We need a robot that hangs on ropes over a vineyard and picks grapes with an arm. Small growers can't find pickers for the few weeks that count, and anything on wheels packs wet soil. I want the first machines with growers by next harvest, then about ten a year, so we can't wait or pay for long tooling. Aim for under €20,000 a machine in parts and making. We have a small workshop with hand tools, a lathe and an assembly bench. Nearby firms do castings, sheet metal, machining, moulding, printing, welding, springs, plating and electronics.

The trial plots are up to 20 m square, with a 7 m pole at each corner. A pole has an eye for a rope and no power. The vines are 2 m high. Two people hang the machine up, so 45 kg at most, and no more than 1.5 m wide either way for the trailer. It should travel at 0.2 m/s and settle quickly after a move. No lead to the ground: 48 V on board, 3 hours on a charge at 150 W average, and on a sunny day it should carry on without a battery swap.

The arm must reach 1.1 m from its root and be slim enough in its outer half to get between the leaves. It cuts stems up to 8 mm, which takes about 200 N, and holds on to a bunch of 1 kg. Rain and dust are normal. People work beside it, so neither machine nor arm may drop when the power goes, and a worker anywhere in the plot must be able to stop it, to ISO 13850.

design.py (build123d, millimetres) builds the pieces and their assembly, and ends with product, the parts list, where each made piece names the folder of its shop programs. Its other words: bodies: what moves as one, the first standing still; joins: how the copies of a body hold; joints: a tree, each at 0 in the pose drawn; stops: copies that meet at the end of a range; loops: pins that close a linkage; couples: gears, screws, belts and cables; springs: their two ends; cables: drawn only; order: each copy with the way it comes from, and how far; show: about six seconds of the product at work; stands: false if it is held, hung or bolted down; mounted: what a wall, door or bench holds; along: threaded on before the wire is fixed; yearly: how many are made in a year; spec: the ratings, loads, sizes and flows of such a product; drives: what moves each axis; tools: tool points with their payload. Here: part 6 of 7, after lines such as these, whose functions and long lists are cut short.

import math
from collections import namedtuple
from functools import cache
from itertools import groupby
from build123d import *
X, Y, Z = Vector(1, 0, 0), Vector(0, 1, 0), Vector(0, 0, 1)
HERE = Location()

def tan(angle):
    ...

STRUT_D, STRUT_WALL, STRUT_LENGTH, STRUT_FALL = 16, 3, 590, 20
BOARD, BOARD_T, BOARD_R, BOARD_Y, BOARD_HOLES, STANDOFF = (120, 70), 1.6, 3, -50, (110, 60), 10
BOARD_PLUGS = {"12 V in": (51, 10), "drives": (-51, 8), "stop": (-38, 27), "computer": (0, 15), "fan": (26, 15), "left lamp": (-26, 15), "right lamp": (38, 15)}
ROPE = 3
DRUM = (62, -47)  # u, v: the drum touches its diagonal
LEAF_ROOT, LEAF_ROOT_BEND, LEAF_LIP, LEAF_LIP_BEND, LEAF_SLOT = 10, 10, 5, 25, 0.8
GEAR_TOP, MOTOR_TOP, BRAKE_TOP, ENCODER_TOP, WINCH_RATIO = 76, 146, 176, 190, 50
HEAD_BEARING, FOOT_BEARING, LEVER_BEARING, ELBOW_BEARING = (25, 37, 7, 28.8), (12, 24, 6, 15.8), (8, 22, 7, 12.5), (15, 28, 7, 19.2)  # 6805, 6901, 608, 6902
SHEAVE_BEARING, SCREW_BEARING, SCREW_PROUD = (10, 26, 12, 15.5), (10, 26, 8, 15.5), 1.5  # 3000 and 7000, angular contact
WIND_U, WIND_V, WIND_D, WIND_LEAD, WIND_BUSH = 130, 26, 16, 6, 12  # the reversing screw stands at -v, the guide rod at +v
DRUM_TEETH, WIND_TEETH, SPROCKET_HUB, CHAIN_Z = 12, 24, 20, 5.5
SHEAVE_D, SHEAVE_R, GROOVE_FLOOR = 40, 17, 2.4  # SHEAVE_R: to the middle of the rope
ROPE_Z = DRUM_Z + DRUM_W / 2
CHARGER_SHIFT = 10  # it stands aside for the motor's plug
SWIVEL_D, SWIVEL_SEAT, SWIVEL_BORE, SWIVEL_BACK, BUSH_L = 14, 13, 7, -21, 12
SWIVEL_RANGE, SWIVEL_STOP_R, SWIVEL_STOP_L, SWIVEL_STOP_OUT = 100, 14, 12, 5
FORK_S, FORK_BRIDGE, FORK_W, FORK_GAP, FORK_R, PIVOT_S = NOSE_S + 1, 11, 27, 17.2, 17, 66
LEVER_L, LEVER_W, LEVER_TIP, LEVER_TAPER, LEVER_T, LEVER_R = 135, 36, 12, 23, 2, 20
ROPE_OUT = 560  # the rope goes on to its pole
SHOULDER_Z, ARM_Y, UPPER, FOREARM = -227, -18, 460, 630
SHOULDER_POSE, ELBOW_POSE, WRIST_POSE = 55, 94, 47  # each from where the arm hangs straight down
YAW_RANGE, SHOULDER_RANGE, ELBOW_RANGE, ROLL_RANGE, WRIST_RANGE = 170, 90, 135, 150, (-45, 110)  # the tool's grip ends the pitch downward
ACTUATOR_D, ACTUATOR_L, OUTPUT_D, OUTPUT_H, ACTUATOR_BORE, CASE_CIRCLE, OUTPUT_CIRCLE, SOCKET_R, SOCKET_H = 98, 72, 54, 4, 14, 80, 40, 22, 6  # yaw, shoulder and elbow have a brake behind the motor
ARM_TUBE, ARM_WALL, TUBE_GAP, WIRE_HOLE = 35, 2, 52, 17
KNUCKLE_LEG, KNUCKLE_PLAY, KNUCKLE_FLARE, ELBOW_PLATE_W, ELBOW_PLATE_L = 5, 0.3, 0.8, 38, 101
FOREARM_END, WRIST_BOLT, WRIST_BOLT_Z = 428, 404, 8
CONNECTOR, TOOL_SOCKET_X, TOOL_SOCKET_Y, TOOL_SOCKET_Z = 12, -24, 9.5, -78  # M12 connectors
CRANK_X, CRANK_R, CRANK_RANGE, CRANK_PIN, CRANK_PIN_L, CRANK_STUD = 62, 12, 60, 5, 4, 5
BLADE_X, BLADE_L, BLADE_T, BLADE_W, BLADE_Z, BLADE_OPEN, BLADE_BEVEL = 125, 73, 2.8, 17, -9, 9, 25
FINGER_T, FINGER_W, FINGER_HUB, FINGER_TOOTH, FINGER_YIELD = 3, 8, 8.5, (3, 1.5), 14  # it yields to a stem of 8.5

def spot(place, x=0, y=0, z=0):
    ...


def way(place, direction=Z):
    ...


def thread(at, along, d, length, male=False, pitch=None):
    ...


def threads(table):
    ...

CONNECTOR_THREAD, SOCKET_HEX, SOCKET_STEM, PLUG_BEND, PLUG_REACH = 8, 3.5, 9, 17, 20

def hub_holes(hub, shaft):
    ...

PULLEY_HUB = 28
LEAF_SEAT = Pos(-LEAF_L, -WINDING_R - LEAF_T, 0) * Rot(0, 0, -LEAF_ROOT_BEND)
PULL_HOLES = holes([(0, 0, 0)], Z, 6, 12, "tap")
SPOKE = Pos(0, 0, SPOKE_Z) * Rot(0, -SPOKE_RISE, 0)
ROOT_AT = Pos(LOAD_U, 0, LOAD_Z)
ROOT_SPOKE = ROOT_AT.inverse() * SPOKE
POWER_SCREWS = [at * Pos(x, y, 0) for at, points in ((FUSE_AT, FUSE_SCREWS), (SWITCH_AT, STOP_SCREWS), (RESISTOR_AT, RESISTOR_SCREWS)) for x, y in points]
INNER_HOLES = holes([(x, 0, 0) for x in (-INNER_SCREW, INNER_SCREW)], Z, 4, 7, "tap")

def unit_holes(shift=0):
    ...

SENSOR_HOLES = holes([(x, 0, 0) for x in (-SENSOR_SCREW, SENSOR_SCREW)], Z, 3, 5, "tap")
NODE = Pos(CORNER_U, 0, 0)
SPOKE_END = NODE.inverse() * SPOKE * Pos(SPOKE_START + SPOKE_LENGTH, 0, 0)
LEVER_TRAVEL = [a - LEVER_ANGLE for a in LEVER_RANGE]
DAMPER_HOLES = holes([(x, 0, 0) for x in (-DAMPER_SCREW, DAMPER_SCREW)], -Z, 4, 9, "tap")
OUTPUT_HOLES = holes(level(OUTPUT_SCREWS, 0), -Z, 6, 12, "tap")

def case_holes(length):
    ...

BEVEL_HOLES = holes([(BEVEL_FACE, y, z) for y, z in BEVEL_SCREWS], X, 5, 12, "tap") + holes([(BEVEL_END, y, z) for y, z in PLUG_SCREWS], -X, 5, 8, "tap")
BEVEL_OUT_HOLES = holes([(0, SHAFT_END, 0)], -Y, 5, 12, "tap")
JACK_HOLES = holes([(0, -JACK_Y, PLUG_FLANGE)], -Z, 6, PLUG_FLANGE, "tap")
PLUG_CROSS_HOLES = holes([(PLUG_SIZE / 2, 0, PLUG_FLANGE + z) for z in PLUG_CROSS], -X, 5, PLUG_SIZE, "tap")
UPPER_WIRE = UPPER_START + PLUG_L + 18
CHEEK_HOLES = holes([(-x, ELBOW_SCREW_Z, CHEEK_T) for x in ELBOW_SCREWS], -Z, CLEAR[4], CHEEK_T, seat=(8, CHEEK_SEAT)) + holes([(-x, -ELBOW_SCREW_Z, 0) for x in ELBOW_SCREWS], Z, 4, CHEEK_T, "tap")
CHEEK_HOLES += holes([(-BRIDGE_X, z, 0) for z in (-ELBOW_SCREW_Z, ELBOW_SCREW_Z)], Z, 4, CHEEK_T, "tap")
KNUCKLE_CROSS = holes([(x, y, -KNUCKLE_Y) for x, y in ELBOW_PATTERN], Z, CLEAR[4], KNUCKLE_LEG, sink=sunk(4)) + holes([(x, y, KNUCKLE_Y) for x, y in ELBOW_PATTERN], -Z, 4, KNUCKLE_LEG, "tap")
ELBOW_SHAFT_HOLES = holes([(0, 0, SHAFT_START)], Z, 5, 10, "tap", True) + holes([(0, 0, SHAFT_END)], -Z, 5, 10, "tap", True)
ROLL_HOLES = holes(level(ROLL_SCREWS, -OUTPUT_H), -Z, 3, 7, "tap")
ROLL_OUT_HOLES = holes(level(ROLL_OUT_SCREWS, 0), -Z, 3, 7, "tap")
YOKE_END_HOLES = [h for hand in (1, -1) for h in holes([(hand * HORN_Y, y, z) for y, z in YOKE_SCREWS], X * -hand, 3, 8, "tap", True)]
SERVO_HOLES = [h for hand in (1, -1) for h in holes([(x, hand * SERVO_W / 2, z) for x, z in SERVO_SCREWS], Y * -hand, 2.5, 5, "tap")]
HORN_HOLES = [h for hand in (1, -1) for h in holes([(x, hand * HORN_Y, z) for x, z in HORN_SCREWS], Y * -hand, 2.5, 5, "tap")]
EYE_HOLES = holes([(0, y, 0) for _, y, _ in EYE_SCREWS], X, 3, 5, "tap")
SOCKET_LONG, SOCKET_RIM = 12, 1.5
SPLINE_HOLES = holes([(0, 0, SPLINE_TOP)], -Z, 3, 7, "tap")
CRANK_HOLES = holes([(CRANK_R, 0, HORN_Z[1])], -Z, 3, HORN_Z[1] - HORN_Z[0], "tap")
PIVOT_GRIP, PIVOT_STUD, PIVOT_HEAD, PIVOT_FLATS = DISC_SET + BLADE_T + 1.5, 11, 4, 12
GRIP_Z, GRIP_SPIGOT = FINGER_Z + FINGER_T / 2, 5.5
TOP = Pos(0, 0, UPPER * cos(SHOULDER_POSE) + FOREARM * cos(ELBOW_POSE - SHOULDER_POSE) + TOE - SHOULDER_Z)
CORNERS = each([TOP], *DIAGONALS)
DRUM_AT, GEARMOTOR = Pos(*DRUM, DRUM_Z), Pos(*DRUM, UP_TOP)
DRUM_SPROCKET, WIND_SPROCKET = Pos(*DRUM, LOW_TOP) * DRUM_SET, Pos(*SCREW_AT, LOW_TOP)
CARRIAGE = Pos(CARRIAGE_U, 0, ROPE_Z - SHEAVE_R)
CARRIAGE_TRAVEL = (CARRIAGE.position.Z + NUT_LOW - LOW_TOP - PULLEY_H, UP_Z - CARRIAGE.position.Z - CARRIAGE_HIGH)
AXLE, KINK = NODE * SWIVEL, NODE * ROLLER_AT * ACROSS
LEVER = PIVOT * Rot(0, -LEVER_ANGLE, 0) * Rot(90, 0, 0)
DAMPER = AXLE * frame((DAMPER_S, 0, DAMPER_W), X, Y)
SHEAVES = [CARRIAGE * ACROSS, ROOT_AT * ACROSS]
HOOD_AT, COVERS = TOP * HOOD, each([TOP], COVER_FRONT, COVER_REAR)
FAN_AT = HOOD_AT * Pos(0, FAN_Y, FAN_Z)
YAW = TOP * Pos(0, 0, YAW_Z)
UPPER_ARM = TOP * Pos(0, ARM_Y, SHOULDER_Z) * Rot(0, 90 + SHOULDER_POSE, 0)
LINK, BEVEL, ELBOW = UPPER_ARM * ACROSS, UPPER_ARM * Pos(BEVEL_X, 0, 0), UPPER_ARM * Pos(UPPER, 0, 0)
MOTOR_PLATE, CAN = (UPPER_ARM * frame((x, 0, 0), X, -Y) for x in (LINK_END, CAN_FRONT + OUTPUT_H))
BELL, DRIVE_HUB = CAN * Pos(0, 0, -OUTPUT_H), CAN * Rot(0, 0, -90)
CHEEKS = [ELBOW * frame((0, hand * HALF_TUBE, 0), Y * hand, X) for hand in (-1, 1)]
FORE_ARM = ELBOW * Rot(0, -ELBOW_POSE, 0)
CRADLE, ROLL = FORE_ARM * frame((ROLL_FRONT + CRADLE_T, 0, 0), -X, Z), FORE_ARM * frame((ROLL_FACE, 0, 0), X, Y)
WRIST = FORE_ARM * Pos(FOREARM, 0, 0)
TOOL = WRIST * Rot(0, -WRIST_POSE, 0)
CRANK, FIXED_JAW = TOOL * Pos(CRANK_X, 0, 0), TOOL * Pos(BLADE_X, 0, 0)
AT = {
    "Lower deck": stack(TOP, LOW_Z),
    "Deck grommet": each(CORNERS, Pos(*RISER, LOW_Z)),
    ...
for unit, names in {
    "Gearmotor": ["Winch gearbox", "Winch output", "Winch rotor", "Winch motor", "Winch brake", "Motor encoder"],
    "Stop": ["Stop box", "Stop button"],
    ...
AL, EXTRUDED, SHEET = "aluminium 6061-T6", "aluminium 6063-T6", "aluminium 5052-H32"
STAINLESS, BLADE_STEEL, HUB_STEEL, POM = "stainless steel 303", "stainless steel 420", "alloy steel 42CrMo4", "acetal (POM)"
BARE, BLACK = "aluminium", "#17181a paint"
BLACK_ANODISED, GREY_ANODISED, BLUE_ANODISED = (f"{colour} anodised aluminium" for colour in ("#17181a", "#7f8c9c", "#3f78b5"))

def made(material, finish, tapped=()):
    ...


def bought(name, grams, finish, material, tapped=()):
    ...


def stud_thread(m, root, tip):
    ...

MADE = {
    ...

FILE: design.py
    "Tube plug": made(AL, BLACK_ANODISED, threads(JACK_HOLES + PLUG_CROSS_HOLES)),
    "Upper tube": made(EXTRUDED, BARE),
    "Elbow cheek": made(AL, GREY_ANODISED, threads(CHEEK_HOLES)),
    "Belt tray": made("PA12", "#1d1e20 plastic"),
    "Belt cover": made("PA12", "#1d1e20 plastic"),
    "Elbow shaft": made(STAINLESS, "stainless steel", threads(ELBOW_SHAFT_HOLES)),
    "Knuckle": made(AL, GREY_ANODISED, threads(KNUCKLE_CROSS)),
    "Forearm tube": made(EXTRUDED, BARE),
    "Cable guide": made("PA12", "#1d1e20 plastic"),
    "Wrist plug": made("PA12", "#1d1e20 plastic"),
    "Cradle": made(SHEET, BARE),
    "Wrist yoke": made(AL, BARE, threads(YOKE_END_HOLES)),
    "Wrist plate": made(AL, BARE),
    "Tool body": made("PA12", "#5c6067 plastic"),
    "Tool lid": made("PA12", "#8e939b plastic"),
    "Blade": made(BLADE_STEEL, "stainless steel"),
    "Counter blade": made(BLADE_STEEL, "stainless steel"),
    "Blade pivot": made(STAINLESS, "stainless steel", [stud_thread(6, PIVOT_GRIP, PIVOT_GRIP + PIVOT_STUD)]),
    "Moving jaw": made("PA12", "#5c6067 plastic"),
    "Fixed jaw": made("PA12", "#5c6067 plastic"),
    "Finger": made(AL, "#5a5c58 hard anodised aluminium"),
    "Grip spring": made("stainless steel 304", "stainless steel"),
    "Cable clamp": made("PA12", "#5c6067 plastic"),
}

WINCH = "brushless servo gearmotor 48 V 250 W 3000 rpm, planetary gearbox 50:1, spring brake 1.5 N m, encoder"
LEVEL_WIND = "hardened reversing lead screw 16 x 6 with its pawl nut, 2.5 kN"
ACTUATOR = "hollow-shaft servo actuator 48 V 36 N m, planetary 64:1, spring brake 0.8 N m, crossed roller bearing, driver, two absolute encoders, IP66 with sealed plugs"
ELBOW_UNIT = "hollow-shaft servo actuator 48 V 22 N m, 44 N m peak, planetary 40:1, spring brake 0.8 N m, crossed roller bearing, driver, two absolute encoders, IP66 with sealed plugs"
ROLL_UNIT = "hollow-shaft servo actuator 48 V 4 N m, planetary 36:1, driver, absolute encoder, IP66 with sealed plugs"
PITCH_SERVO = "waterproof bus servo 12 V 4 N m with horn, idler and absolute encoder, IP68 with sealed plugs"
CUTTER_SERVO = "waterproof bus servo 12 V 2.5 N m with absolute encoder, IP67 with a sealed plug"
BEVEL_UNIT = "right-angle bevel gearbox 1:1, 25 N m, 50 N m peak, shafts 14 in lip seals"
DAMPER_UNIT = "rotary viscous damper 60 mm, both ways, shaft 14"
STOP_UNIT = "emergency stop button in its box, latching, two break contacts, IP65"
SWITCH_UNIT = "DC isolating switch in its box, two poles, 60 V 16 A, IP65"
SHEAVE_UNIT = "double-row angular contact ball bearing 3000-2RS, 10 x 26 x 12, static rating 3.3 kN"
THRUST_UNIT = "angular contact ball bearing 7000-B-2RS, 10 x 26 x 8, 40 degrees, static rating 2.5 kN"
LEVER_BEARING_UNIT = "deep-groove ball bearing 608-2RS, 8 x 22 x 7, static rating 1.37 kN"
HEAD_BEARING_UNIT = "deep-groove ball bearing 6805-2RS, 25 x 37 x 7, static rating 2.6 kN"
FOOT_BEARING_UNIT = "deep-groove ball bearing 6901-2RS, 12 x 24 x 6, static rating 1.46 kN"
ELBOW_BEARING_UNIT = "deep-groove ball bearing 6902-2RS, 15 x 28 x 7, static rating 2.25 kN"
ROLLER_UNIT = "U-groove track roller SG15-2RS, 5 x 17 x 8, stainless ball bearing, static rating 0.8 kN"
FAN_UNIT = "fan 140 mm with brushless motor 12 V 3 W, IP55"
LAMP_UNIT = "LED lamp strip 12 V 3 W with three lenses, IP67"
SOLAR = "semi-flexible solar panel 180 W 30 V with junction boxes and bypass diodes"
PLUG_THREAD = [thread((0, 0, 0), Z, CONNECTOR, CONNECTOR_THREAD + 1, pitch=1)]
SOCKET_THREAD = [thread((0, 0, SOCKET_RIM), Z, CONNECTOR, CONNECTOR_THREAD, True, 1)]

BOUGHT = {
    "Rope winding": bought("UHMWPE rope 3 mm x 35 m, 9 kN", 190, "#c9ccd0 cloth", "rope"),
    "Winch gearbox": bought(WINCH, 560, "aluminium", "aluminium"),
    "Winch output": bought(WINCH, 220, "steel", "steel"),
    "Winch rotor": bought(WINCH, 220, "steel", "steel"),
    "Winch motor": bought(WINCH, 480, BLACK, "aluminium"),
    "Winch brake": bought(WINCH, 200, "steel", "steel"),
    "Motor encoder": bought(WINCH, 20, "black plastic", "plastic"),
    "Winch key": bought("key DIN 6885 A 5x5x25", 5, "steel", "steel"),
    "Short key": bought("key DIN 6885 A 5x5x20", 4, "steel", "steel"),
    "Pulley key": bought("key DIN 6885 A 5x5x28", 5, "steel", "steel"),
    "Knuckle key": bought("key DIN 6885 A 5x5x40", 8, "steel", "steel"),
    "Sheave bearing inner": bought(SHEAVE_UNIT, 8, "steel", "steel"),
    "Sheave bearing outer": bought(SHEAVE_UNIT, 14, "steel", "steel"),
    "Screw bearing inner": bought(THRUST_UNIT, 7, "steel", "steel"),
    "Screw bearing outer": bought(THRUST_UNIT, 12, "steel", "steel"),
    "Lever bearing inner": bought(LEVER_BEARING_UNIT, 4, "steel", "steel"),
    "Lever bearing outer": bought(LEVER_BEARING_UNIT, 8, "steel", "steel"),
    "Head bearing inner": bought(HEAD_BEARING_UNIT, 9, "steel", "steel"),
    "Head bearing outer": bought(HEAD_BEARING_UNIT, 13, "steel", "steel"),
    "Foot bearing inner": bought(FOOT_BEARING_UNIT, 4, "steel", "steel"),
    "Foot bearing outer": bought(FOOT_BEARING_UNIT, 7, "steel", "steel"),
    "Elbow bearing inner": bought(ELBOW_BEARING_UNIT, 6, "steel", "steel"),
    "Elbow bearing outer": bought(ELBOW_BEARING_UNIT, 10, "steel", "steel"),
    "Roller inner": bought(ROLLER_UNIT, 2, "stainless steel", "stainless steel"),
    "Roller outer": bought(ROLLER_UNIT, 7, "stainless steel", "stainless steel"),
    "Drum encoder": bought("magnetic multi-turn absolute encoder 5 V, sealed", 20, "black plastic", "plastic"),
    "Drum sprocket": bought("sprocket for chain 03, 12 teeth, bore 12", 16, "stainless steel", "stainless steel", hub_holes(SPROCKET_HUB, FOOT_BEARING[0])),
    "Level wind sprocket": bought("sprocket for chain 03, 24 teeth, bore 10, hard anodised", 25, BARE, "aluminium", hub_holes(SPROCKET_HUB, SCREW_BEARING[0])),
    "Swivel pulley": bought("timing pulley HTD 3M, 26 teeth, for 9 mm, bore 14", 16, BARE, "aluminium", hub_holes(PULLEY_HUB, SWIVEL_D)),
    "Elbow pulley": bought("timing pulley AT10, 18 teeth, for 25 mm, aluminium 7075, bore 14 with keyway", 140, BARE, "aluminium"),
    "Level wind chain": bought("roller chain DIN 8187 03, 47 links, with cranked connecting link", 19, "stainless steel", "stainless steel"),
    "Damper belt": bought("timing belt HTD 234-3M, 9 mm wide", 5, "black rubber", "rubber"),
    "Elbow belt": bought("timing belt AT10-610, 25 mm wide, steel cords", 98, "black rubber", "rubber"),
    "Reversing screw": bought(LEVEL_WIND, 183, "stainless steel", "stainless steel"),
    "Reversing nut": bought(LEVEL_WIND, 40, BARE, "aluminium"),
    "Carriage pin": bought("hardened and ground dowel 10 h6 x 26 with M6 pulling thread and air flat", 13, "stainless steel", "stainless steel", PULL_HOLES),
    "Lever stop pin": bought("grooved pin ISO 8740 5 x 8", 1.2, "stainless steel", "stainless steel"),
    "Swivel stop pin": bought("grooved pin ISO 8740 5 x 12", 1.8, "stainless steel", "stainless steel"),
    "Rod bush": bought("wrapped bronze-backed PTFE bush 12 x 14 x 10", 3, "brass", "bronze"),
    "Screw bush": bought("polymer flanged bush 10 x 12 x 10", 1, "#3a3c3e plastic", "plastic"),
    "Swivel bush": bought("polymer flanged bush 14 x 16 x 12", 1, "#3a3c3e plastic", "plastic"),
    "Root sleeve": bought("spacer sleeve 5.3 x 7 x 32", 1.4, BARE, "aluminium"),
    "Node sleeve": bought("spacer sleeve 6.3 x 8 x 31", 1.6, BARE, "aluminium"),
    "Load pin": bought("load pin 10 mm, 4 kN, sealed, with amplifier", 36, "stainless steel", "stainless steel"),
    "Servo drive": bought("servo drive 48 V 10 A, 20 A peak, CAN, torque-off input, brake output, inputs for two encoders and a load cell", 130, BLACK, "aluminium", unit_holes()),
    "Solar charger": bought("MPPT boost solar charger 48 V 4 A", 185, BARE, "aluminium", unit_holes(CHARGER_SHIFT)),
    "Brake chopper": bought("brake chopper 56 V 10 A for an outside resistor", 50, BARE, "aluminium", INNER_HOLES),
    "Brake resistor": bought("aluminium-housed brake resistor 6.8 ohm 100 W, IP65", 115, BARE, "aluminium"),
    "Converter": bought("DC converter 48 V to 12 V 10 A", 130, BARE, "aluminium", unit_holes()),
    "Tool converter": bought("DC converter 48 V to 12 V 6 A with input fuse and current limit", 80, BARE, "aluminium", unit_holes()),
    "Stop relay": bought("two-channel safety relay 48 V, 22.5 mm wide, three safety contacts and a dry signal contact", 150, "#d9b521 plastic", "plastic", INNER_HOLES),
    "Radio stop": bought("radio emergency stop receiver 48 V with aerial, for five senders, two safety contacts that open when any sender is pressed or silent for 0.3 s", 95, "#d9b521 plastic", "plastic", INNER_HOLES),  # everyone in the plot wears a sender
    "Precharge unit": bought("precharge unit 48 V: relay, resistor 10 ohm 25 W, and timer 0.3 s for the contactor's coil", 55, "black plastic", "plastic", INNER_HOLES),
    "Tool terminals": bought("spring terminal block, four poles, 1.5 mm2, 17 A", 8, "#8b9098 plastic", "plastic"),
    "Contactor": bought("sealed DC contactor 48 V 100 A", 135, "black plastic", "plastic", unit_holes()),
    "Fuse box": bought("fuse box 58 V with two bus bars and twelve blade fuses, IP65", 125, "black plastic", "plastic"),
    "Solar switch box": bought(SWITCH_UNIT, 60, "#1d1e20 plastic", "plastic"),

    "Solar switch knob": bought(SWITCH_UNIT, 10, "black plastic", "plastic"),
    "Panel socket": {**bought("panel socket M12, L-coded, 16 A, IP67", 14, "nickel", "brass"),
                     "threads": [thread((0, 0, 0), -Z, CONNECTOR, SOCKET_STEM, True, 1.5), thread((0, 0, SOCKET_HEX), Z, CONNECTOR, CONNECTOR_THREAD, True, 1)]},
    "Panel plug": {**bought("angled plug M12, L-coded, 16 A, IP67, wired on the spot", 16, "black plastic", "plastic"), "threads": PLUG_THREAD},
    "Tool socket": {**bought("socket M12, L-coded, four poles, 16 A, IP67, with a potted lead to the servo's sealed plug", 11, "nickel", "brass"), "threads": SOCKET_THREAD},
    "Camera socket": {**bought("socket M12, X-coded, screened, 10 Gbit/s, IP67, with a potted lead to the camera's sealed plug", 11, "nickel", "brass"), "threads": SOCKET_THREAD},
    "Tool plug": {**bought("angled plug M12, L-coded, four poles, 16 A, IP67, wired on the spot", 16, "black plastic", "plastic"), "threads": PLUG_THREAD},
    "Camera plug": {**bought("angled plug M12, X-coded, screened, 10 Gbit/s, IP67, wired on the spot", 18, "black plastic", "plastic"), "threads": PLUG_THREAD},
    "Rail cap": bought("ribbed end cap for square tube 20 x 20 x 1.5", 2, "black plastic", "plastic"),
    "Disc spring": {**bought("disc spring DIN 2093 B 16 x 8.2 x 0.6", 0.7, "stainless steel", "stainless spring steel 301"), "flexible": True},
    "Grommet": bought("slit rubber grommet 8 x 16 x 1", 1, "black rubber", "rubber EPDM"),  # the pack's plug passes its hole, so the cover comes away free
    "Post grommet": bought("rubber grommet 11.5 x 16 x 2", 1, "black rubber", "rubber EPDM"),
    "Window grommet": bought("oblong rubber grommet, opening 24 x 40, for 2.5 sheet", 2.5, "black rubber", "rubber EPDM"),
    "Air grommet": bought("rubber grommet 58 x 64 x 2.5", 5, "black rubber", "rubber EPDM"),
    "Arm grommet": bought("oblong rubber grommet, opening 17 x 27, for 2 sheet", 1.6, "black rubber", "rubber EPDM"),
    "Cable bush": bought("ribbed rubber cable bush 11 x 14 x 10", 0.8, "black rubber", "rubber EPDM"),
    "Roof seal": bought("self-adhesive closed-cell EPDM foam tape 6 x 3", 3, "black foam", "foam"),
    "Hood seal": bought("self-adhesive closed-cell EPDM foam tape 4 x 2", 1, "black foam", "foam"),
    "Seam strip": bought("self-adhesive rubber strip 20 x 1", 2, "black rubber", "rubber EPDM"),
    "Deck grommet": bought("slit rubber grommet 8 x 20 x 1.5", 1.5, "black rubber", "rubber EPDM"),  # the leads' plugs pass its hole, and it closes round them
    "Battery": bought("lithium-ion battery 48 V 6 Ah with switch, protection, 30 A fuse and thermistor, IP65", 1400, "#1c3326 plastic", "plastic"),
    "Stop box": bought(STOP_UNIT, 55, "#1d1e20 plastic", "plastic"),
    "Stop button": bought(STOP_UNIT, 15, "#c4202b plastic", "plastic"),
    "Computer": bought("vision computer 12 V 25 W with heat sink, radio and CAN", 260, BLACK, "aluminium"),
    "Fan frame": bought(FAN_UNIT, 110, "black plastic", "plastic"),
    "Fan rotor": bought(FAN_UNIT, 50, "black plastic", "plastic"),
    "Inlet filter": bought("louvred inlet filter 120 mm with its mat and gasket, IP54", 55, "#1d1e20 plastic", "plastic"),
    "Dust filter": bought("fan filter 140 mm with fine water-repellent mesh", 20, "black plastic", "plastic"),  # the air leaves here
    "Lamp strip": bought(LAMP_UNIT, 12, BLACK, "aluminium"),
    "Lamp lens": bought(LAMP_UNIT, 1, "white plastic", "plastic"),
    "Stereo camera": bought("stereo camera USB 5 V 3 W, IP65", 75, BARE, "aluminium", SENSOR_HOLES),
    "Lidar": bought("solid-state lidar 12 V 5 W, IP67", 120, BLACK, "aluminium", SENSOR_HOLES),
    "Laminate": bought(SOLAR, 1700, "#a3a49c plastic", "plastic"),
    "Solar cells": bought(SOLAR, 450, "#141c33 plastic", "plastic"),
    "Junction box": bought(SOLAR, 45, "black plastic", "plastic"),
    "Panel tape": bought("double-sided structural acrylic foam tape 15 x 1.1, 5.9 m", 70, "#8b9098 foam", "foam"),
    "Panel washer": bought("wide washer ISO 7093, 4.3 x 12 x 1", 0.8, "stainless steel", "stainless steel"),
    "Damper case": bought(DAMPER_UNIT, 200, "#8b9098 paint", "aluminium", DAMPER_HOLES),
    "Damper rotor": bought(DAMPER_UNIT, 130, "steel", "stainless steel"),
    "Damper cap": bought(DAMPER_UNIT, 20, "black plastic", "plastic"),
    "Actuator case": bought(ACTUATOR, 800, BLACK, "aluminium", case_holes(ACTUATOR_L)),
    "Actuator output": bought(ACTUATOR, 200, BARE, "aluminium", OUTPUT_HOLES),
    "Elbow actuator case": bought(ELBOW_UNIT, 800, "#8d939e paint", "aluminium", case_holes(ACTUATOR_L)),
    "Elbow actuator output": bought(ELBOW_UNIT, 200, BARE, "aluminium", OUTPUT_HOLES),
    "Bevel gearbox case": bought(BEVEL_UNIT, 260, BLACK, "aluminium", BEVEL_HOLES),
    "Bevel gearbox input": bought(BEVEL_UNIT, 130, "steel", "steel"),
    "Bevel gearbox output": bought(BEVEL_UNIT, 120, "steel", "steel", BEVEL_OUT_HOLES),
    "Roll actuator case": bought(ROLL_UNIT, 240, "#3f6fae paint", "aluminium", ROLL_HOLES),
    "Roll actuator output": bought(ROLL_UNIT, 50, BARE, "aluminium", ROLL_OUT_HOLES),
    "Pitch servo case": bought(PITCH_SERVO, 160, BLACK, "aluminium", SERVO_HOLES),
    "Pitch servo horn": bought(PITCH_SERVO, 25, BARE, "aluminium", HORN_HOLES),
    "Cutter servo case": bought(CUTTER_SERVO, 66, "#c4202b paint", "aluminium"),
    "Cutter servo shaft": bought(CUTTER_SERVO, 4, "steel", "steel", SPLINE_HOLES),
    "Cutter crank": bought("steel servo arm, 25-tooth spline, 12 long", 9, "steel", "steel", CRANK_HOLES),
    "Crank pin": {**bought("shoulder screw 5 x 4, M3, with thread lock", 2, "stainless steel", "stainless steel"), "threads": [thread((0, 0, 0), -Z, 3, CRANK_STUD, True)]},
    "Depth camera": bought("depth camera USB 5 V 2 W, field 87 x 58 degrees, IP65 with a sealed plug", 65, BARE, "aluminium", EYE_HOLES),
}

# Screws are of class 8.8 or 10.9 with zinc flake, and go into metal with thread lock.
STANDARD = {
    "CLINCH M4": ["Stop nut", "Tray nut", "Rear nut"],
    "CLINCH M5": ["Battery nut"],
    "DIN6799 6": ["Pin clip", "Finger clip"],
    "DIN6799 8": ["Load pin clip"],
    "INSERT M4x6": ["Crown insert"],
    "ISO4026 M3x5": ["Hub set screw"],
    "ISO4026 M3x8": ["Pin set screw"],
    "ISO4026 M4x8": ["Carriage set screw"],
    "ISO4026 M6x25": ["Post stud"],
    "ISO4032 M6": ["Jack nut"],
    "ISO4035 M12x1.5": ["Socket nut"],
    "ISO4762 M3x10": ["Encoder screw"],
    "ISO4762 M3x16": ["Yoke screw"],
    "ISO4762 M4x12": ["Bracket screw", "Hood screw", "Belly screw"],
    "ISO4762 M4x16": ["Damper screw"],
    "ISO4762 M4x40": ["Roof screw", "Spoke bolt"],
    "ISO4762 M4x55": ["Cheek screw"],
    "ISO4762 M5x16": ["Gearmotor screw", "Bevel screw"],
    "ISO4762 M5x20": ["Plug screw"],
    "ISO4762 M5x30": ["Roller bolt"],
    "ISO4762 M5x35": ["Strut bolt"],
    "ISO4762 M5x40": ["Root screw"],
    "ISO4762 M5x100": ["Tie screw"],
    "ISO4762 M6x12": ["Hub screw", "Rail screw", "Base screw"],
    "ISO4762 M6x16": ["Yaw case screw", "Shoulder case screw", "Can screw", "Bell screw"],
    "ISO4762 M6x20": ["Yaw flange screw"],
    "ISO4762 M6x30": ["Link screw"],
    "ISO4762 M6x40": ["Frame bolt"],
    "ISO7089 M4": ["Damper washer"],
    "ISO7089 M5": ["Root washer", "Upper tube washer"],
    "ISO7089 M6": ["Frame washer", "Jack washer"],
    "ISO7380 M2.5x6": ["Horn screw", "Pitch servo screw"],
    "ISO7380 M3x6": ["Sensor screw"],
    "ISO7380 M3x8": ["Board screw", "Wrist plate screw", "Camera screw", "Terminal screw"],
    "ISO7380 M4x8": ["Unit screw", "Inner unit screw", "Cover screw", "Stop screw", "Rear screw", "Tray screw", "Sensor bracket screw", "Power panel screw"],
    "ISO7380 M4x10": ["Belt tray screw"],
    "ISO7380 M4x25": ["Lever bolt", "Counter blade bolt"],
    "ISO7380 M4x40": ["Fan screw"],
    "ISO7380 M4x45": ["Wrist bolt"],
    "ISO7380 M5x10": ["Battery screw"],
    "ISO7380 M5x12": ["Upper tube screw"],
    "ISO7380 M6x20": ["Neck screw with thread lock"],
    "ISO10511 M4": ["Fan nut", "Spoke nut", "Lever nut", "Wrist nut", "Counter blade nut"],
    "ISO7040 M5": ["Strut nut", "Roller nut"],
    "ISO7040 M6": ["Pivot nut"],
    "ISO7040 M8": ["Rod nut"],
    "ISO10642 M3x8": ["Roll case screw", "Crank screw"],
    "ISO10642 M4x45": ["Knuckle screw"],
    "ISO10642 M5x12": ["Cap screw"],
    "ISO10642 M6x16": ["Drive hub screw"],
    "ISO10642 M6x20": ["Motor plate screw"],
    "MAGNET 6x3": ["Encoder magnet"],
    "ORING 16x3": ["Strut seal"],
    "ROD M6x100": ["Jack rod"],
    "STANDOFF M3x10": ["Board standoff"],
    "STANDOFF M4x10": ["Hood standoff"],
    "TAPPING 2.9x9.5": ["Lamp screw", "Cutter servo screw", "Jaw screw", "Belt cover screw", "Clamp screw"],
    "TAPPING 2.9x13": ["Lid screw"],
    "TAPPING 3.5x16": ["Node cover screw"],
    "TAPPING 4.2x13": ["Panel screw", "Cradle screw"],
}


# ---------------------------------------------------------------- Bodies and joints


def copies(names, k=None, i=None):
    """The copies of the pieces named: all, or those of corner k; and of these all, or the i-th."""
    found = []
    for name in names.split(", "):
        count = len(AT[name])
        own = range(count) if k is None else range(k * count // 4, (k + 1) * count // 4)
        picked = own if i is None else own[i] if isinstance(i, slice) else [own[i]]
        found += [f"{name}-{n + 1}" for n in picked]
    return found


def place_of(copy):
    name, n = copy.rsplit("-", 1)
    return AT[name][int(n) - 1]


def pairs(how, first, second):
    return [[a, b, how] for a, b in zip(first, second * (len(first) // len(second)))]


def joint(name, on, place, axis=Z, kind="hinge", **more):
    """A joint and the body that it moves have one name."""
    return {"name": name, "type": kind, "on": on, "moves": name, "at": list(place.position), "axis": list(way(place, axis)), **more}


FIRST, LAST = slice(0, 2), slice(2, 4)
ON_PANEL, ON_COVER = slice(0, len(POWER_SCREWS)), slice(len(POWER_SCREWS), None)
bodies, joints, couples, stops, drives = {"frame": []}, [], [], [], []
joins = [
    *pairs("press", copies("Foot bearing outer, Screw bearing outer"), copies("Lower deck")),
    *pairs("press", copies("Screw bush"), copies("Upper deck")),
    *pairs("press", copies("Foot bearing inner"), copies("Drum foot")),
    *pairs("press", copies("Head bearing inner"), copies("Drum hub")),  # its outer ring floats in the upper deck
    *pairs("glue", copies("Drum hub"), copies("Drum head")),  # retaining compound takes up the hexagon's play
    *pairs("press", copies("Screw bearing inner"), copies("Reversing screw")),
    *pairs("press", copies("Sheave bearing outer"), copies("Sheave")),
    *pairs("press", copies("Lever bearing outer"), copies("Lever sheave")),
    *[pair for k in range(4) for pair in pairs("press", copies("Rod bush", k), copies("Carriage", k))],
    *pairs("glue", copies("Drum barrel"), copies("Drum head")),  # retaining compound, beside the tie screws
    *pairs("glue", copies("Encoder magnet"), copies("Drum foot")),
    *pairs("glue", copies("Pressure leaf"), copies("Drum guard")),  # its root is potted in the slot
    *pairs("linked", copies("Rope winding"), copies("Drum barrel")),  # three dead turns, and a knot under the drum's foot
    *pairs("press", copies("Crown insert"), copies("Crown")),  # knurled, and melted in
    *pairs("press", copies("Board standoff, Hood standoff"), copies("Tray")),
    *pairs("press", ["Battery nut-2", "Battery nut-3", *copies("Stop nut", i=FIRST), *copies("Tray nut")], copies("Front cover")),
    *pairs("press", ["Battery nut-1", "Battery nut-4", *copies("Stop nut", i=LAST), *copies("Rear nut", i=ON_COVER)], copies("Rear cover")),
    *pairs("press", copies("Rear nut", i=ON_PANEL), copies("Power panel")),
    *pairs("snap", copies("Deck grommet"), copies("Lower deck")),
    *pairs("snap", copies("Grommet"), copies("Front cover, Rear cover")),
    *pairs("snap", copies("Post grommet"), copies("Roof")),
    *pairs("snap", copies("Window grommet, Air grommet"), copies("Front cover")),  # they seal the joint of cover and tray too
    *pairs("snap", copies("Arm grommet"), copies("Upper tube")),
    *pairs("press", copies("Cable bush"), copies("Wrist yoke")),
    *pairs("glue", copies("Roof seal, Hood seal"), copies("Roof, Tray")),
    *pairs("glue", copies("Seam strip", i=FIRST), copies("Rear cover")),  # they lap the front cover
    *pairs("glue", copies("Seam strip", i=LAST), copies("Power panel")),  # and these the rear cover
    *[pair for k in range(4) for pair in pairs("press", copies("Swivel bush", k), copies("Node", k))],  # fork and pulley keep their flanges in
    *[pair for k in range(4) for pair in pairs("press", copies("Swivel shaft, Swivel stop pin, Lever stop pin", k), copies("Swivel fork", k))],
    *pairs("press", copies("Lever bush"), copies("Lever plate")),
    *[[rail, cross, "weld"] for rail in copies("Long rail") for cross in copies("Cross rail, Middle rail")],
    *pairs("press", copies("Rail cap"), ["Long rail-1", "Long rail-2", "Long rail-2", "Long rail-1"]),
    *pairs("glue", copies("Elbow bearing outer"), copies("Elbow cheek")),
    *pairs("glue", copies("Tool socket, Camera socket"), copies("Tool body")),
    *pairs("glue", copies("Solar cells, Junction box"), copies("Laminate")),
    *pairs("glue", copies("Long rail, Cross rail, Middle rail, Laminate"), copies("Panel tape")),
    *[[lens, f"Lamp strip-{i // 3 + 1}", "glue"] for i, lens in enumerate(copies("Lamp lens"))],
]

for k, corner in enumerate(CORNERS):
    winch, rotor, wind, carriage, swivel, damper, lever = (f"{name} {k + 1}" for name in ("winch", "winch rotor", "level wind", "carriage", "swivel", "damper", "lever"))
    set_screws, pulleys = copies("Hub set screw", k), copies("Swivel pulley", k)
    bodies[winch] = copies("Drum foot, Drum barrel, Drum head, Drum hub, Rope winding, Tie screw, Encoder magnet, Foot bearing inner, Head bearing inner, Drum sprocket, Winch output, Winch key", k) + set_screws[:1]
    bodies[rotor] = copies("Winch rotor", k)
    bodies[wind] = copies("Reversing screw, Level wind sprocket, Screw bearing inner", k) + set_screws[1:2]
    bodies[carriage] = copies("Carriage, Rod bush, Reversing nut, Carriage set screw, Carriage pin, Pin set screw", k) + copies("Sheave bearing inner", k, 0) + copies("Sheave spacer", k, FIRST)
    bodies[swivel] = copies("Swivel shaft, Swivel fork, Swivel stop pin, Lever stop pin, Lever pin, Pin clip", k) + [pulleys[0], set_screws[2]]
    bodies[damper] = copies("Damper rotor", k) + [pulleys[1], set_screws[3]]
    bodies[lever] = copies("Lever plate, Lever core, Lever bush, Lever bolt, Lever nut, Lever bearing inner", k)
    joints += [
        joint(winch, "frame", corner * DRUM_AT),  # 128 turns from empty to full, which the controller keeps to
        joint(rotor, "frame", corner * GEARMOTOR),
        joint(wind, "frame", corner * WIND_SPROCKET),
        joint(carriage, "frame", corner * CARRIAGE, kind="slide", range=[-CARRIAGE_TRAVEL[0], CARRIAGE_TRAVEL[1]]),
        joint(swivel, "frame", corner * AXLE, X, range=[-SWIVEL_RANGE, SWIVEL_RANGE], holds_by="load"),  # it follows its rope, and its stops keep it from falling upside down
        joint(damper, "frame", corner * DAMPER),
        joint(lever, swivel, corner * LEVER, range=LEVER_TRAVEL, holds_by="load", slack=True),  # it swings free between its stops, like a bail; its taut rope holds it up
    ]
    for name, on, place, parts in (("carriage", carriage, SHEAVES[0], copies("Sheave, Sheave bearing outer", k, 0)), ("load", "frame", SHEAVES[1], copies("Sheave, Sheave bearing outer", k, 1)),
                                   ("kink", "frame", KINK, copies("Roller outer", k)), ("lever", lever, LEVER, copies("Lever sheave, Lever bearing outer", k))):
        bodies[f"{name} sheave {k + 1}"] = parts
        joints.append(joint(f"{name} sheave {k + 1}", on, corner * place))
    couples += [
        {"follows": rotor, "drive": winch, "ratio": WINCH_RATIO, "between": copies("Winch rotor, Winch output", k), "unit": True},
        {"follows": wind, "drive": winch, "between": copies("Level wind sprocket, Drum sprocket", k), "belt": copies("Level wind chain", k)[0]},
        {"follows": carriage, "drive": wind, "ratio": WIND_LEAD / 360, "between": copies("Reversing nut, Reversing screw", k), "unit": True},  # one stroke of it: at each end the pawl turns the nut back
        {"follows": damper, "drive": swivel, "between": pulleys[::-1], "belt": copies("Damper belt", k)[0]},
    ]
    stops += [  # in use the carriage turns back just short of its ends
        {"joint": carriage, "at": -CARRIAGE_TRAVEL[0], "between": copies("Reversing nut, Level wind sprocket", k)},
        {"joint": carriage, "at": CARRIAGE_TRAVEL[1], "between": copies("Carriage", k) + copies("Upper deck")},
        *[{"joint": swivel, "at": end, "between": copies("Swivel stop pin, Node", k)} for end in (-SWIVEL_RANGE, SWIVEL_RANGE)],
        *[{"joint": lever, "at": end, "between": copies("Lever plate, Lever stop pin", k, i)} for end in LEVER_TRAVEL for i in (0, 1)],
    ]
    drives.append({"joint": winch, "by": copies("Winch motor, Winch rotor", k), "rated": 35, "peak": 70, "speed": 360, "brake": True})

bodies.update({
    "fan": copies("Fan rotor"),
    "yaw": ["Actuator output-1", "Actuator case-2", *copies("Yaw flange, Yaw flange screw, Neck screw with thread lock, Shoulder plate, Shoulder case screw")],
    "shoulder": ["Cable guide-1", "Actuator output-2", *copies("Shoulder link, Link screw, Motor plate, Motor plate screw, Elbow actuator case, Can screw, Bell, Bell screw, Bevel screw, Bevel gearbox case"),
                 *copies("Elbow belt, Tube plug, Plug screw, Upper tube, Arm grommet, Upper tube washer, Upper tube screw, Elbow cheek, Cheek screw, Elbow bearing outer"),
                 *copies("Jack rod, Jack washer, Jack nut, Belt tray, Belt tray screw, Belt cover, Belt cover screw")],
    "elbow motor": copies("Elbow actuator output, Drive hub, Drive hub screw, Short key, Bevel gearbox input"),
    "elbow pulley": copies("Bevel gearbox output, Pulley key, Elbow pulley, Shaft cap, Cap screw", i=0),
    "elbow": [*copies("Pulley key, Elbow pulley, Cable guide", i=1), *copies("Shaft cap, Cap screw", i=slice(1, 3)), *copies("Elbow shaft, Elbow bearing inner, Knuckle key, Knuckle, Knuckle screw, Forearm tube"),
              *copies("Wrist plug, Wrist bolt, Wrist nut, Cradle, Cradle screw, Roll actuator case, Roll case screw")],
    "wrist roll": copies("Roll actuator output, Wrist yoke, Cable bush, Yoke screw, Wrist plate, Wrist plate screw, Pitch servo horn, Horn screw"),
    "wrist pitch": [*copies("Jaw screw", i=LAST), *copies("Tool body, Tool lid, Lid screw, Pitch servo case, Pitch servo screw, Depth camera, Camera screw, Cutter servo case, Cutter servo screw"),
                    *copies("Counter blade, Counter blade bolt, Counter blade nut, Blade pivot, Disc spring, Pivot nut, Finger clip, Fixed jaw, Tool socket, Tool plug, Camera socket, Camera plug, Cable clamp, Clamp screw")],
    "cutter": copies("Cutter servo shaft, Cutter crank, Crank screw, Crank pin"),
    "blade": [*copies("Jaw screw", i=FIRST), *copies("Blade, Moving jaw, Grip spring")],
    "finger": copies("Finger"),
})
joints += [  # the controller keeps the arm off frame and panel, which it can reach within these ranges
    joint("fan", "frame", FAN_AT),
    joint("yaw", "frame", YAW, range=[-YAW_RANGE, YAW_RANGE]),
    joint("shoulder", "yaw", UPPER_ARM, Y, range=[-SHOULDER_RANGE - SHOULDER_POSE, SHOULDER_RANGE - SHOULDER_POSE]),
    joint("elbow", "shoulder", ELBOW, -Y, range=[-ELBOW_RANGE - ELBOW_POSE, ELBOW_RANGE - ELBOW_POSE]),
    joint("elbow pulley", "shoulder", BEVEL, -Y),
    joint("elbow motor", "shoulder", CAN),
    joint("wrist roll", "elbow", ROLL, range=[-ROLL_RANGE, ROLL_RANGE]),
    joint("wrist pitch", "wrist roll", WRIST, -Y, range=[end - WRIST_POSE for end in WRIST_RANGE]),
    joint("cutter", "wrist pitch", CRANK * Pos(0, 0, BLADE_Z), range=[-CRANK_RANGE, CRANK_RANGE]),
    joint("blade", "wrist pitch", FIXED_JAW * Pos(0, 0, BLADE_Z)),
    joint("finger", "blade", FIXED_JAW * Pos(0, 0, GRIP_Z), range=[-FINGER_YIELD, 0]),  # it turns on the blade's pivot, and goes with the blade until a stem holds it back
]
stops += [{"joint": "finger", "at": end, "between": copies("Finger, Moving jaw")} for end in (-FINGER_YIELD, 0)]
couples += [
    {"follows": "elbow pulley", "drive": "elbow", "between": copies("Elbow pulley"), "belt": "Elbow belt-1"},
    {"follows": "elbow motor", "drive": "elbow pulley", "ratio": 1, "between": copies("Bevel gearbox input, Bevel gearbox output"), "unit": True},
]
drives += [
    {"joint": "yaw", "by": copies("Actuator case, Actuator output", i=0), "rated": 36, "peak": 72, "speed": 60, "brake": True},
    {"joint": "shoulder", "by": copies("Actuator case, Actuator output", i=1), "rated": 36, "peak": 72, "speed": 60, "brake": True},
    {"joint": "elbow", "by": copies("Elbow actuator case, Elbow actuator output"), "rated": 20, "peak": 40, "speed": 90, "brake": True},
    {"joint": "wrist roll", "by": copies("Roll actuator case, Roll actuator output"), "rated": 4, "peak": 8, "speed": 120, "brake": False},
    {"joint": "wrist pitch", "by": copies("Pitch servo case, Pitch servo horn"), "rated": 4, "peak": 8, "speed": 120, "brake": False},
    {"joint": "cutter", "by": copies("Cutter servo case, Cutter servo shaft"), "rated": 2.5, "peak": 3.5, "speed": 240, "brake": False},
    {"joint": "fan", "by": copies("Fan frame, Fan rotor"), "rated": 0.012, "peak": 0.02, "speed": 9000, "brake": False},
]


# ---------------------------------------------------------------- Order of assembly


def start(names):
    return [{"put": names}]


def put(names, along=Z, travel=60, together=False):
    """Each copy comes in along an axis of its own; with together, all along that of the first."""
    ways = {}
    for name in names:
        direction = way(place_of(names[0] if together else name), along)
        ways.setdefault(tuple(round(c, 6) + 0 for c in direction), []).append(name)
    return [{"put": group, "from": list(direction), "travel": travel} for direction, group in ways.items()]


def unit(names, along=Z, travel=60):
    return put(names, along, travel, True)


def in_place(how, names):
    return [{"put": [name], "in_place": how} for name in names]


def looped(names):
    return in_place("wound", names)


def group(name, place, along, travel, *steps):
    """Built aside, then put on from the way along in place."""
    return [{"group": name, "steps": [step for some in steps for step in some]}, {"put": [f"@{name}"], "from": list(way(place, along)), "travel": travel}]


def rings(name, k=None, i=None):
    return copies(f"{name} bearing inner, {name} bearing outer", k, i)


def sheave_group(k, i, place, along, travel):
    spacers = copies("Sheave spacer", k, slice(2 * i, 2 * i + 2))
    return group(f"sheave {k + 1}.{i + 1}", place, along, travel, start(copies("Sheave", k, i)), unit(rings("Sheave", k, i), Z, 20), put(spacers[:1], -Z, 20), put(spacers[1:], Z, 20))


def winch_steps(k):
    corner, n = CORNERS[k], k + 1
    return [
        *unit(rings("Foot", k)), *unit(rings("Screw", k)),
        *put(copies("Guide rod", k)), *put(copies("Rod nut", k, 0)),
        *group(f"root {n}", corner, -Z, 90, start(copies("Spoke root", k)), sheave_group(k, 1, corner, Z, 70), put(copies("Load pin", k)), put(copies("Load pin clip", k), -X, 30)),
        *put(copies("Root sleeve", k), -Z, 90), *put(copies("Root washer", k), travel=90), *put(copies("Root screw", k), travel=90),
        *group(f"level wind {n}", corner, Z, 190, start(copies("Reversing screw, Reversing nut", k)),
               group(f"carriage {n}", corner, Z, 110, start(copies("Carriage", k)), put(copies("Rod bush", k, 0), -Z, 20), put(copies("Rod bush", k, 1), Z, 20), sheave_group(k, 0, corner, -X, 50), put(copies("Carriage pin", k), -Z), put(copies("Pin set screw", k), travel=30)),
               put(copies("Carriage set screw", k), travel=20), put(copies("Level wind sprocket", k), -Z), put(copies("Hub set screw", k, 1), travel=30)),
        *group(f"drum {n}", corner, Z, 170, start(copies("Drum head", k)), put(copies("Drum hub", k), travel=30), unit(rings("Head", k), Z, 20), put(copies("Drum barrel", k), -Z),
               group(f"guard {n}", corner, -Z, 170, start(copies("Drum guard", k)), [{"put": copies("Pressure leaf", k), "path": [list(way(corner * LEAF_SEAT, X) * (LEAF_ROOT + 1)), list(way(corner, Y) * 0.1), list(way(corner, X) * 14), list(way(corner, Y) * 30), list(Z * 130)]}]),
               put(copies("Drum foot", k), -Z), put(copies("Tie screw", k), travel=120),
               put(copies("Encoder magnet", k), -Z, 20), put(copies("Drum sprocket", k), -Z), put(copies("Hub set screw", k, 0), travel=70), in_place("wound", copies("Rope winding", k))),
        *in_place("opened", copies("Level wind chain", k)),
    ]


def drive_steps(k):
    corner, n = CORNERS[k], k + 1
    return [
        *group(f"gearmotor {n}", corner, Z, 240, start(copies("Winch gearbox, Winch output, Winch rotor, Winch motor, Winch brake, Motor encoder", k)), put(copies("Winch key", k), travel=40)),
        *put(copies("Gearmotor screw", k), travel=220),
        *group(f"drive {n}", corner, Z, 200, start(copies("Drive bracket", k)), put(copies("Servo drive", k) + copies(UNITS[k])), put(copies("Unit screw", k))),
        *put(copies("Bracket screw", k), travel=220),
    ]


def corner_steps(k):
    pulleys, axle = copies("Swivel pulley", k), CORNERS[k] * AXLE
    through_pocket = {"put": copies("Swivel bush", k, 0), "path": [list(way(axle, X) * (BUSH_L + 1)), list(way(axle) * 45), list(way(axle, X) * 70)]}
    return [
        *put(copies("Spoke", k), X), *put(copies("Spoke bolt", k, 0), travel=50), *put(copies("Spoke nut", k, 0), travel=20),
        *group(f"corner {k + 1}", CORNERS[k] * SPOKE, X, 80, start(copies("Node", k)), unit(copies("Roller inner, Roller outer", k), Y, 40), put(copies("Roller bolt", k)), put(copies("Roller nut", k)),
               [through_pocket], put(copies("Swivel bush", k, 1)), put(pulleys[:1], -X, 60),
               unit(copies("Damper case, Damper rotor, Damper cap", k), -Z, 90), put(copies("Damper washer", k), travel=80), put(copies("Damper screw", k), travel=80), put(pulleys[1:]), put(copies("Hub set screw", k, 3)), looped(copies("Damper belt", k))),
        *put(copies("Spoke bolt", k, 1), travel=90), *put(copies("Spoke nut", k, 1)),
        *put(copies("Strut", k), X, STRUT_LENGTH + 40), *put(copies("Roof screw", k)), *put(copies("Strut bolt", k)), *put(copies("Strut nut", k)),
    ]


def swivel_steps(k):
    lever, n = CORNERS[k] * LEVER, k + 1
    plates, bushes = copies("Lever plate", k), copies("Lever bush", k)
    return [
        *group(f"swivel {n}", CORNERS[k] * AXLE, X, 90, start(copies("Swivel fork", k)), put(copies("Swivel shaft, Swivel stop pin", k), -Z, 30),
               group(f"lever {n}", lever, X, 70, start(plates[:1]), put(bushes[:1], -Z, 20), put(copies("Lever core", k), Z, 20),
                     group(f"lever sheave {n}", lever, Z, 20, start(copies("Lever sheave", k)), unit(rings("Lever", k), Z, 20)),
                     group(f"lever plate {n}", lever, Z, 20, start(plates[1:]), put(bushes[1:], -Z, 20)), put(copies("Lever bolt", k)), put(copies("Lever nut", k))),
               put(copies("Lever pin", k)), put(copies("Pin clip", k), -X, 60), put(copies("Lever stop pin", k), -Z, 20)),
        *put(copies("Hub set screw", k, 2)),
    ]


UNITS = ["Contactor", "Solar charger", "Tool converter", "Converter"]

tool_steps = [
    start(copies("Tool body")), put(copies("Depth camera"), X), put(copies("Camera screw"), travel=80), put(copies("Tool socket, Camera socket"), travel=30),
    unit(copies("Cutter servo case, Cutter servo shaft"), Z, 100), put(copies("Cutter servo screw")),
    put(copies("Cutter crank")), put(copies("Crank screw")),
    unit(copies("Pitch servo case, Pitch servo horn")), put(copies("Pitch servo screw"), travel=20),
    put(copies("Blade")), put(copies("Crank pin")),
    group("counter blade", TOOL, Z, 60, start(copies("Counter blade")), put(copies("Fixed jaw"), -Z, 20), put(copies("Jaw screw", i=LAST), travel=20)),
    put(copies("Counter blade bolt")), put(copies("Counter blade nut")), put(copies("Disc spring"), travel=20), put(copies("Blade pivot"), -Z), put(copies("Pivot nut")),
    put(copies("Finger"), -Z, 30), put(copies("Finger clip"), -X, 30), put(copies("Grip spring"), travel=30), put(copies("Moving jaw"), -Y, 30), put(copies("Jaw screw", i=FIRST), travel=20), put(copies("Tool lid")), put(copies("Lid screw")),
]

upper_arm_steps = [
    start(copies("Shoulder link")), put(copies("Motor plate")), put(copies("Motor plate screw")), unit(copies("Elbow actuator case, Elbow actuator output")), put(copies("Can screw"), travel=130),
    put(copies("Drive hub")), put(copies("Drive hub screw")),
    group("bevel gearbox", UPPER_ARM, X, 60, start(copies("Bevel gearbox case, Bevel gearbox input, Bevel gearbox output")), put(copies("Short key") + ["Pulley key-1"], travel=30), put(copies("Bell"), -Z), put(copies("Bevel screw"))),
    [{"put": [name], "path": [list(way(BELL) * 24), list((place_of(name).position - BELL.position) * 1.5)]} for name in copies("Bell screw")],
    put(copies("Tube plug")), put(copies("Plug screw")), put(copies("Upper tube"), X), put(copies("Upper tube washer"), travel=20), put(copies("Upper tube screw")), put(copies("Arm grommet"), -Z, 20), put(["Cable guide-1"], -X, 30),
    put(copies("Jack rod"), travel=150), put(["Jack nut-2"], -Z, 80), put(["Jack nut-1"], -Z, 80), put(copies("Jack washer"), -Z, 80),
]

wrist_steps = [
    put(["Cradle-1"], X, 40), put(copies("Cradle screw", i=FIRST)),
    unit(copies("Roll actuator case, Roll actuator output"), -Y, 70), put(["Cradle-2"], X, 40), put(copies("Cradle screw", i=LAST)), put(copies("Roll case screw"), travel=20),
    put(copies("Wrist yoke"), travel=20), put(copies("Yoke screw"), travel=30), put(copies("Cable bush"), travel=20), put(["Wrist plate-1"], travel=20), put(copies("Wrist plate screw", i=FIRST), travel=20),
    group("tool", FORE_ARM, -Y, 70, *tool_steps), put(["Wrist plate-2"], travel=20), put(copies("Wrist plate screw", i=LAST), travel=20), put(copies("Horn screw"), travel=30), put(copies("Tool plug, Camera plug"), travel=15),
    put(copies("Cable clamp"), travel=15), put(copies("Clamp screw"), travel=15),
]

# The covers go on last: they come off again for service, while roof, frame and power panel stay.
order = [
    *start(copies("Lower deck")), *put(copies("Deck grommet"), -Z, 20), *put(copies("Duct")),
    *[step for k in range(4) for step in winch_steps(k)],
    *group("upper deck", TOP, Z, 60, start(copies("Upper deck")), put(copies("Screw bush"), travel=30)),
    *[step for k in range(4) for step in put(copies("Rod nut", k, 1))],
    *[step for k in range(4) for step in drive_steps(k)],
    *put(copies("Brake chopper, Precharge unit, Stop relay, Radio stop"), -X, 130), *put(copies("Inner unit screw")), *put(copies("Tool terminals"), X), *put(copies("Terminal screw"), travel=160),
    *group("power panel", TOP, Y, 60, start(copies("Power panel")), put(copies("Rear nut", i=ON_PANEL), travel=20), put(copies("Seam strip", i=LAST), travel=20),
           put(copies("Fuse box, Brake resistor")), unit(copies("Solar switch box, Solar switch knob")), put(copies("Rear screw", i=ON_PANEL))),
    *put(copies("Power panel screw"), travel=30),  # the harness is wired now, while the body is open above and all round
    *put(copies("Pillar"), travel=220), *put(copies("Post stud")),
    *group("crown", TOP, Z, 60, start(copies("Crown")), put(copies("Crown insert"), travel=20)),
    *put(copies("Post")),
    *group("roof", TOP, Z, 200, start(copies("Roof")), put(copies("Panel socket"), travel=30), put(copies("Socket nut"), travel=140), put(copies("Post grommet"), -Z, 140),
           put(copies("Strut seal")), in_place("wound", copies("Roof seal"))),
    *put(copies("Drum encoder"), -Z), *put(copies("Encoder screw")),
    *group("yaw actuator", TOP, -Z, 100, start(copies("Arm base")), unit(copies("Actuator case, Actuator output", i=0)), put(copies("Yaw case screw"))),
    *put(copies("Base screw"), travel=120), *put(copies("Belly"), -Z, 120), *put(copies("Belly screw"), travel=120),
    *[step for i, name in enumerate(("Stereo camera", "Lidar")) for step in group(name, TOP, -Z, 110, start(copies("Sensor bracket", i=i)), put(copies(name)), put(copies("Sensor screw", i=slice(2 * i, 2 * i + 2))))],
    *put(copies("Sensor bracket screw"), travel=120),
    *[step for k in range(4) for step in corner_steps(k)],
    *put(copies("Frame tube"), -Y, 80), *put(copies("Load plate"), X, 110), *put(copies("Node sleeve"), -Z, 80), *put(copies("Frame washer")), *put(copies("Frame bolt"), travel=80),
    *put(copies("Node cover"), X, 120), *put(copies("Node cover screw"), travel=40),
    *[step for k in range(4) for step in swivel_steps(k)],
    *group("shoulder", TOP, -Z, 40, start(copies("Yaw flange")), put(copies("Shoulder plate"), -Y, 20), put(copies("Neck screw with thread lock"))),
    *put(copies("Yaw flange screw"), travel=140), *unit(copies("Actuator case, Actuator output", i=1), -Z), *put(copies("Shoulder case screw")),
    *group("upper arm", UPPER_ARM, -Y, 120, *upper_arm_steps), *put(copies("Link screw")),
    *group("elbow", UPPER_ARM, X, 90, start(copies("Knuckle")), group("elbow shaft", FORE_ARM, Y, 70, start(copies("Elbow shaft")), put(copies("Knuckle key"), travel=20)),
           *[group(f"cheek {i + 1}", CHEEKS[i], Z, 50, start(copies("Elbow cheek", i=i)), unit(rings("Elbow", i=i), -Z, 30)) for i in range(2)], put(["Shaft cap-3"], travel=20), put(["Cap screw-3"], travel=20)),
    *put(copies("Cheek screw"), travel=80), *put(copies("Belt tray")), *put(copies("Belt tray screw")),
    *put(["Pulley key-2"], travel=40), *put(copies("Elbow pulley")), *put(copies("Shaft cap", i=FIRST)), *put(copies("Cap screw", i=FIRST)), *looped(copies("Elbow belt")),
    *put(copies("Belt cover")), *put(copies("Belt cover screw")),  # after the jack has tensioned the belt and the tube's screws are tight
    *group("forearm", FORE_ARM, X, 90, start(copies("Forearm tube")), put(["Cable guide-2"], -X, 30)), *put(copies("Knuckle screw"), travel=70),
    *put(copies("Wrist plug"), X), *put(copies("Wrist bolt")), *put(copies("Wrist nut")), *[step for steps in wrist_steps for step in steps],
    *put(copies("Panel plug"), travel=20), *put(copies("Panel hub")), *put(copies("Hub screw")),
    *group("panel frame", TOP, Z, 60, start(["Long rail-1"]), put(copies("Cross rail, Middle rail")), put(["Long rail-2"]), put(copies("Rail cap"), travel=20)),
    *put(copies("Rail screw")), *put(copies("Panel tape")), *unit(copies("Laminate, Solar cells, Junction box")), *put(copies("Panel washer")), *put(copies("Panel screw")),
    *group("front cover", TOP, -Y, 160, start(copies("Front cover")), put(["Battery nut-2", "Battery nut-3", *copies("Stop nut", i=FIRST), *copies("Tray nut")], travel=20), put(["Grommet-1"], -Z, 20)),
    *group("rear cover", TOP, Y, 160, start(copies("Rear cover")), put(["Battery nut-1", "Battery nut-4", *copies("Stop nut", i=LAST), *copies("Rear nut", i=ON_COVER)], travel=20), put(["Grommet-2"], -Z, 20),
           put(copies("Seam strip", i=FIRST), travel=20)),
    *put(copies("Cover screw"), travel=30),
    *put(copies("Inlet filter")), *put(copies("Rear screw", i=ON_COVER)),
    *group("tray", HOOD_AT, Z, 40, start(copies("Tray")), put(copies("Board standoff, Hood standoff"), -Z, 20), put(copies("Hood seal"), travel=20)),
    *put(copies("Tray screw")), *put(copies("Window grommet, Air grommet"), travel=20), *put(copies("Control board, Computer")), *put(copies("Board screw")),
    *group("hood", HOOD_AT, Z, 70, start(copies("Hood")), unit(copies("Fan frame, Fan rotor"), -Z, 100), put(copies("Dust filter"), travel=20), put(copies("Grille"), travel=20), put(copies("Fan screw")), put(copies("Fan nut"), travel=80),
           *[unit(copies("Lamp strip", i=i) + copies("Lamp lens", i=slice(3 * i, 3 * i + 3)), travel=20) for i in range(2)], put(copies("Lamp screw"), travel=20)),
    *put(copies("Hood screw"), travel=110),
    *[step for i in range(2) for step in unit(copies("Stop box, Stop button", i=i))], *put(copies("Stop screw")),
    *[{"put": [name], "path": [list(way(place_of(name)) * 60), list(Z * 40), list(way(place_of(name)) * 450)]} for name in copies("Battery")], *put(copies("Battery screw")),
]


# ---------------------------------------------------------------- Ropes and cables
# 48 V battery rail, in the fuse box: two packs, each with its switch, a 30 A fuse and a lead of 2 x 4 mm2, and the solar charger, 4 A, behind the solar switch and a 5 A fuse. It feeds contactor, stop relay, radio stop and converter.
# 48 V drive rail, in the fuse box behind the contactor, 100 A on 10 mm2: 26 A at the motors' rating, 62 A for seconds with all at their peak. The brake chopper is on this rail, and its resistor on the outside.
#   Two legs of 2 x 2.5 mm2, each with a slow 25 A fuse, take it to two servo drives each; the left one goes on to the tool converter. The yaw's and the arm's cable, 2 x 0.75 mm2, each have a 10 A fuse.
#   Precharge: a safety contact of the stop relay feeds the precharge unit, whose relay lays 10 ohm across the contactor, 4.8 A at first on a slow 5 A fuse, and whose timer closes the contactor 0.3 s later. A stop opens both.
# 48 V brake rail, 3 A fuse: from a safety contact of the stop relay, in a core of each of those cables, to all seven brakes and to the torque-off inputs. CAN runs in them too.
# 12 V rail: from the converter, 10 A, to the computer, 3.5 A with cameras and lidar, and to the control board, which switches the fan, 0.25 A, and two lamp strips, 0.5 A.
# 12 V tool rail: from the tool converter, 6 A, which hangs on the drive rail, to the tool's terminals. The computer's servo bus joins it there, and the servo cable, 2 x 0.75 + 2 x 0.14 mm2, takes both to pitch servo and cutter servo.
# Depth camera: a screened drag-chain USB cable of its own, 2.3 m in one piece, from the computer to the X-coded plug.
# Each winch: the motor cable, 13 A at peak, and the cable of brake and motor encoder come from its servo drive; the leads of drum encoder and load pin end on that drive's inputs.
# Yaw, shoulder, elbow and roll: each actuator has its driver and encoders inside, yaw, shoulder and elbow their brakes too, and passes its supply and CAN on to the next.
# Stop: both buttons and the radio stop, whose senders all in the plot wear, lie in series on both channels of the stop relay. It cuts brake rail, precharge and contactor, so that every drive is dead, the shears too.
#   Its dry signal contact has a pair of its own to the control board's stop plug. The buttons' leads plug into the relay, and come off with the covers.
# The arm's cables are drawn through bare, and get their plugs afterwards. They slide in the guides at the elbow, and their slack lies in waves in the forearm; at the wrist the tool's two hang in a bow that is long enough for the whole pitch.
# The cables are tied to pillars, brackets, guards and tubes. Ties and the units' own plugs aren't drawn


def cable(d, *legs, finish="black rubber", bend=3.2):
    """Straight runs from corner to corner, rounded at each; a leg is a body, a place and corners in that place."""
    corners = [(body, spot(place, *p)) for body, place, *points in legs for p in points]
    runs = [b - a for (_, a), (_, b) in zip(corners, corners[1:])]
    turns = [0, *[tan(a.get_angle(b) / 2) for a, b in zip(runs, runs[1:])], 0]
    through = [(corners[0][0], corners[0][1], runs[0])]
    for k, (body, at) in enumerate(corners[1:-1], 1):
        before, after = runs[k - 1], runs[k]
        radius = min(bend * d, *[0.98 * run.length / (turns[k] + turns[j]) for run, j in ((before, k - 1), (after, k + 1))])
        through += [(body, at - before.normalized() * radius * turns[k], before), (body, at + after.normalized() * radius * turns[k], after)]
    through.append((*corners[-1], runs[-1]))
    return {"d": d, "finish": finish, "through": [[body, list(at), list(run.normalized())] for body, at, run in through]}


def rope(k):
    corner, n, root = CORNERS[k], k + 1, ROOT_SPOKE.inverse().position
    marks = [(f"carriage {n}", HERE, (DRUM[0], 0, ROPE_Z), X), (f"carriage {n}", CARRIAGE, (0, 0, SHEAVE_R), X), (f"carriage {n}", CARRIAGE, (SHEAVE_R, 0, 0), -Z), ("frame", ROOT_AT, (-SHEAVE_R, 0, 0), -Z),
             ("frame", SPOKE, (root.X, 0, 0), X), ("frame", NODE * SPOKE_END, (0, 0, 0), X), ("frame", AXLE, (SWIVEL_BACK, 0, 0), X), (f"swivel {n}", AXLE, (PIVOT_S, 0, 0), X),
             *[(f"lever {n}", LEVER, (x, -SHEAVE_R, 0), X) for x in (LEVER_R, LEVER_L, LEVER_L + ROPE_OUT)]]
    return {"d": ROPE, "finish": "#c9ccd0 cloth", "through": [[body, list(spot(corner * place, *p)), list(way(corner * place, along))] for body, place, p, along in marks]}

def along_wall(corner):
    """The drive rail from the servo drive in one corner to that in the next."""
    return cable(LEG_D, ("frame", corner, (LEG_U, DRIVE_END, LEG_Z), (LEG_U, LEG_TURN, LEG_Z), (LEG_TURN, LEG_U, LEG_Z), (DRIVE_END, LEG_U, LEG_Z)))


def plug(name, rise):
    """Two corners of a lead that comes down on a plug of the control board."""
    x, y = BOARD_PLUGS[name]
    return (x, BOARD_Y + y, STANDOFF + rise), (x, BOARD_Y + y, STANDOFF + BOARD_T)


def down_the_arm(y):
    """From the can to the wrist, y beside the middle."""
    return [("shoulder", UPPER_ARM, (165, y - 4, -57), (280, y, -32), (UPPER_WIRE - 12, y, -30), (UPPER_WIRE + 14, y, 0), (UPPER - TUBE_GAP + 4, y, 0), (UPPER - 20, y, -24)),
            ("elbow", FORE_ARM, (-24, y, -22), (20, y, -24), (TUBE_GAP - 4, y, 0), (ELBOW_PLATE_L + 20, y, 0), *[(x, y, z) for x, z in FOREARM_WAVE], (WRIST_BOLT - 40, y, -3))]
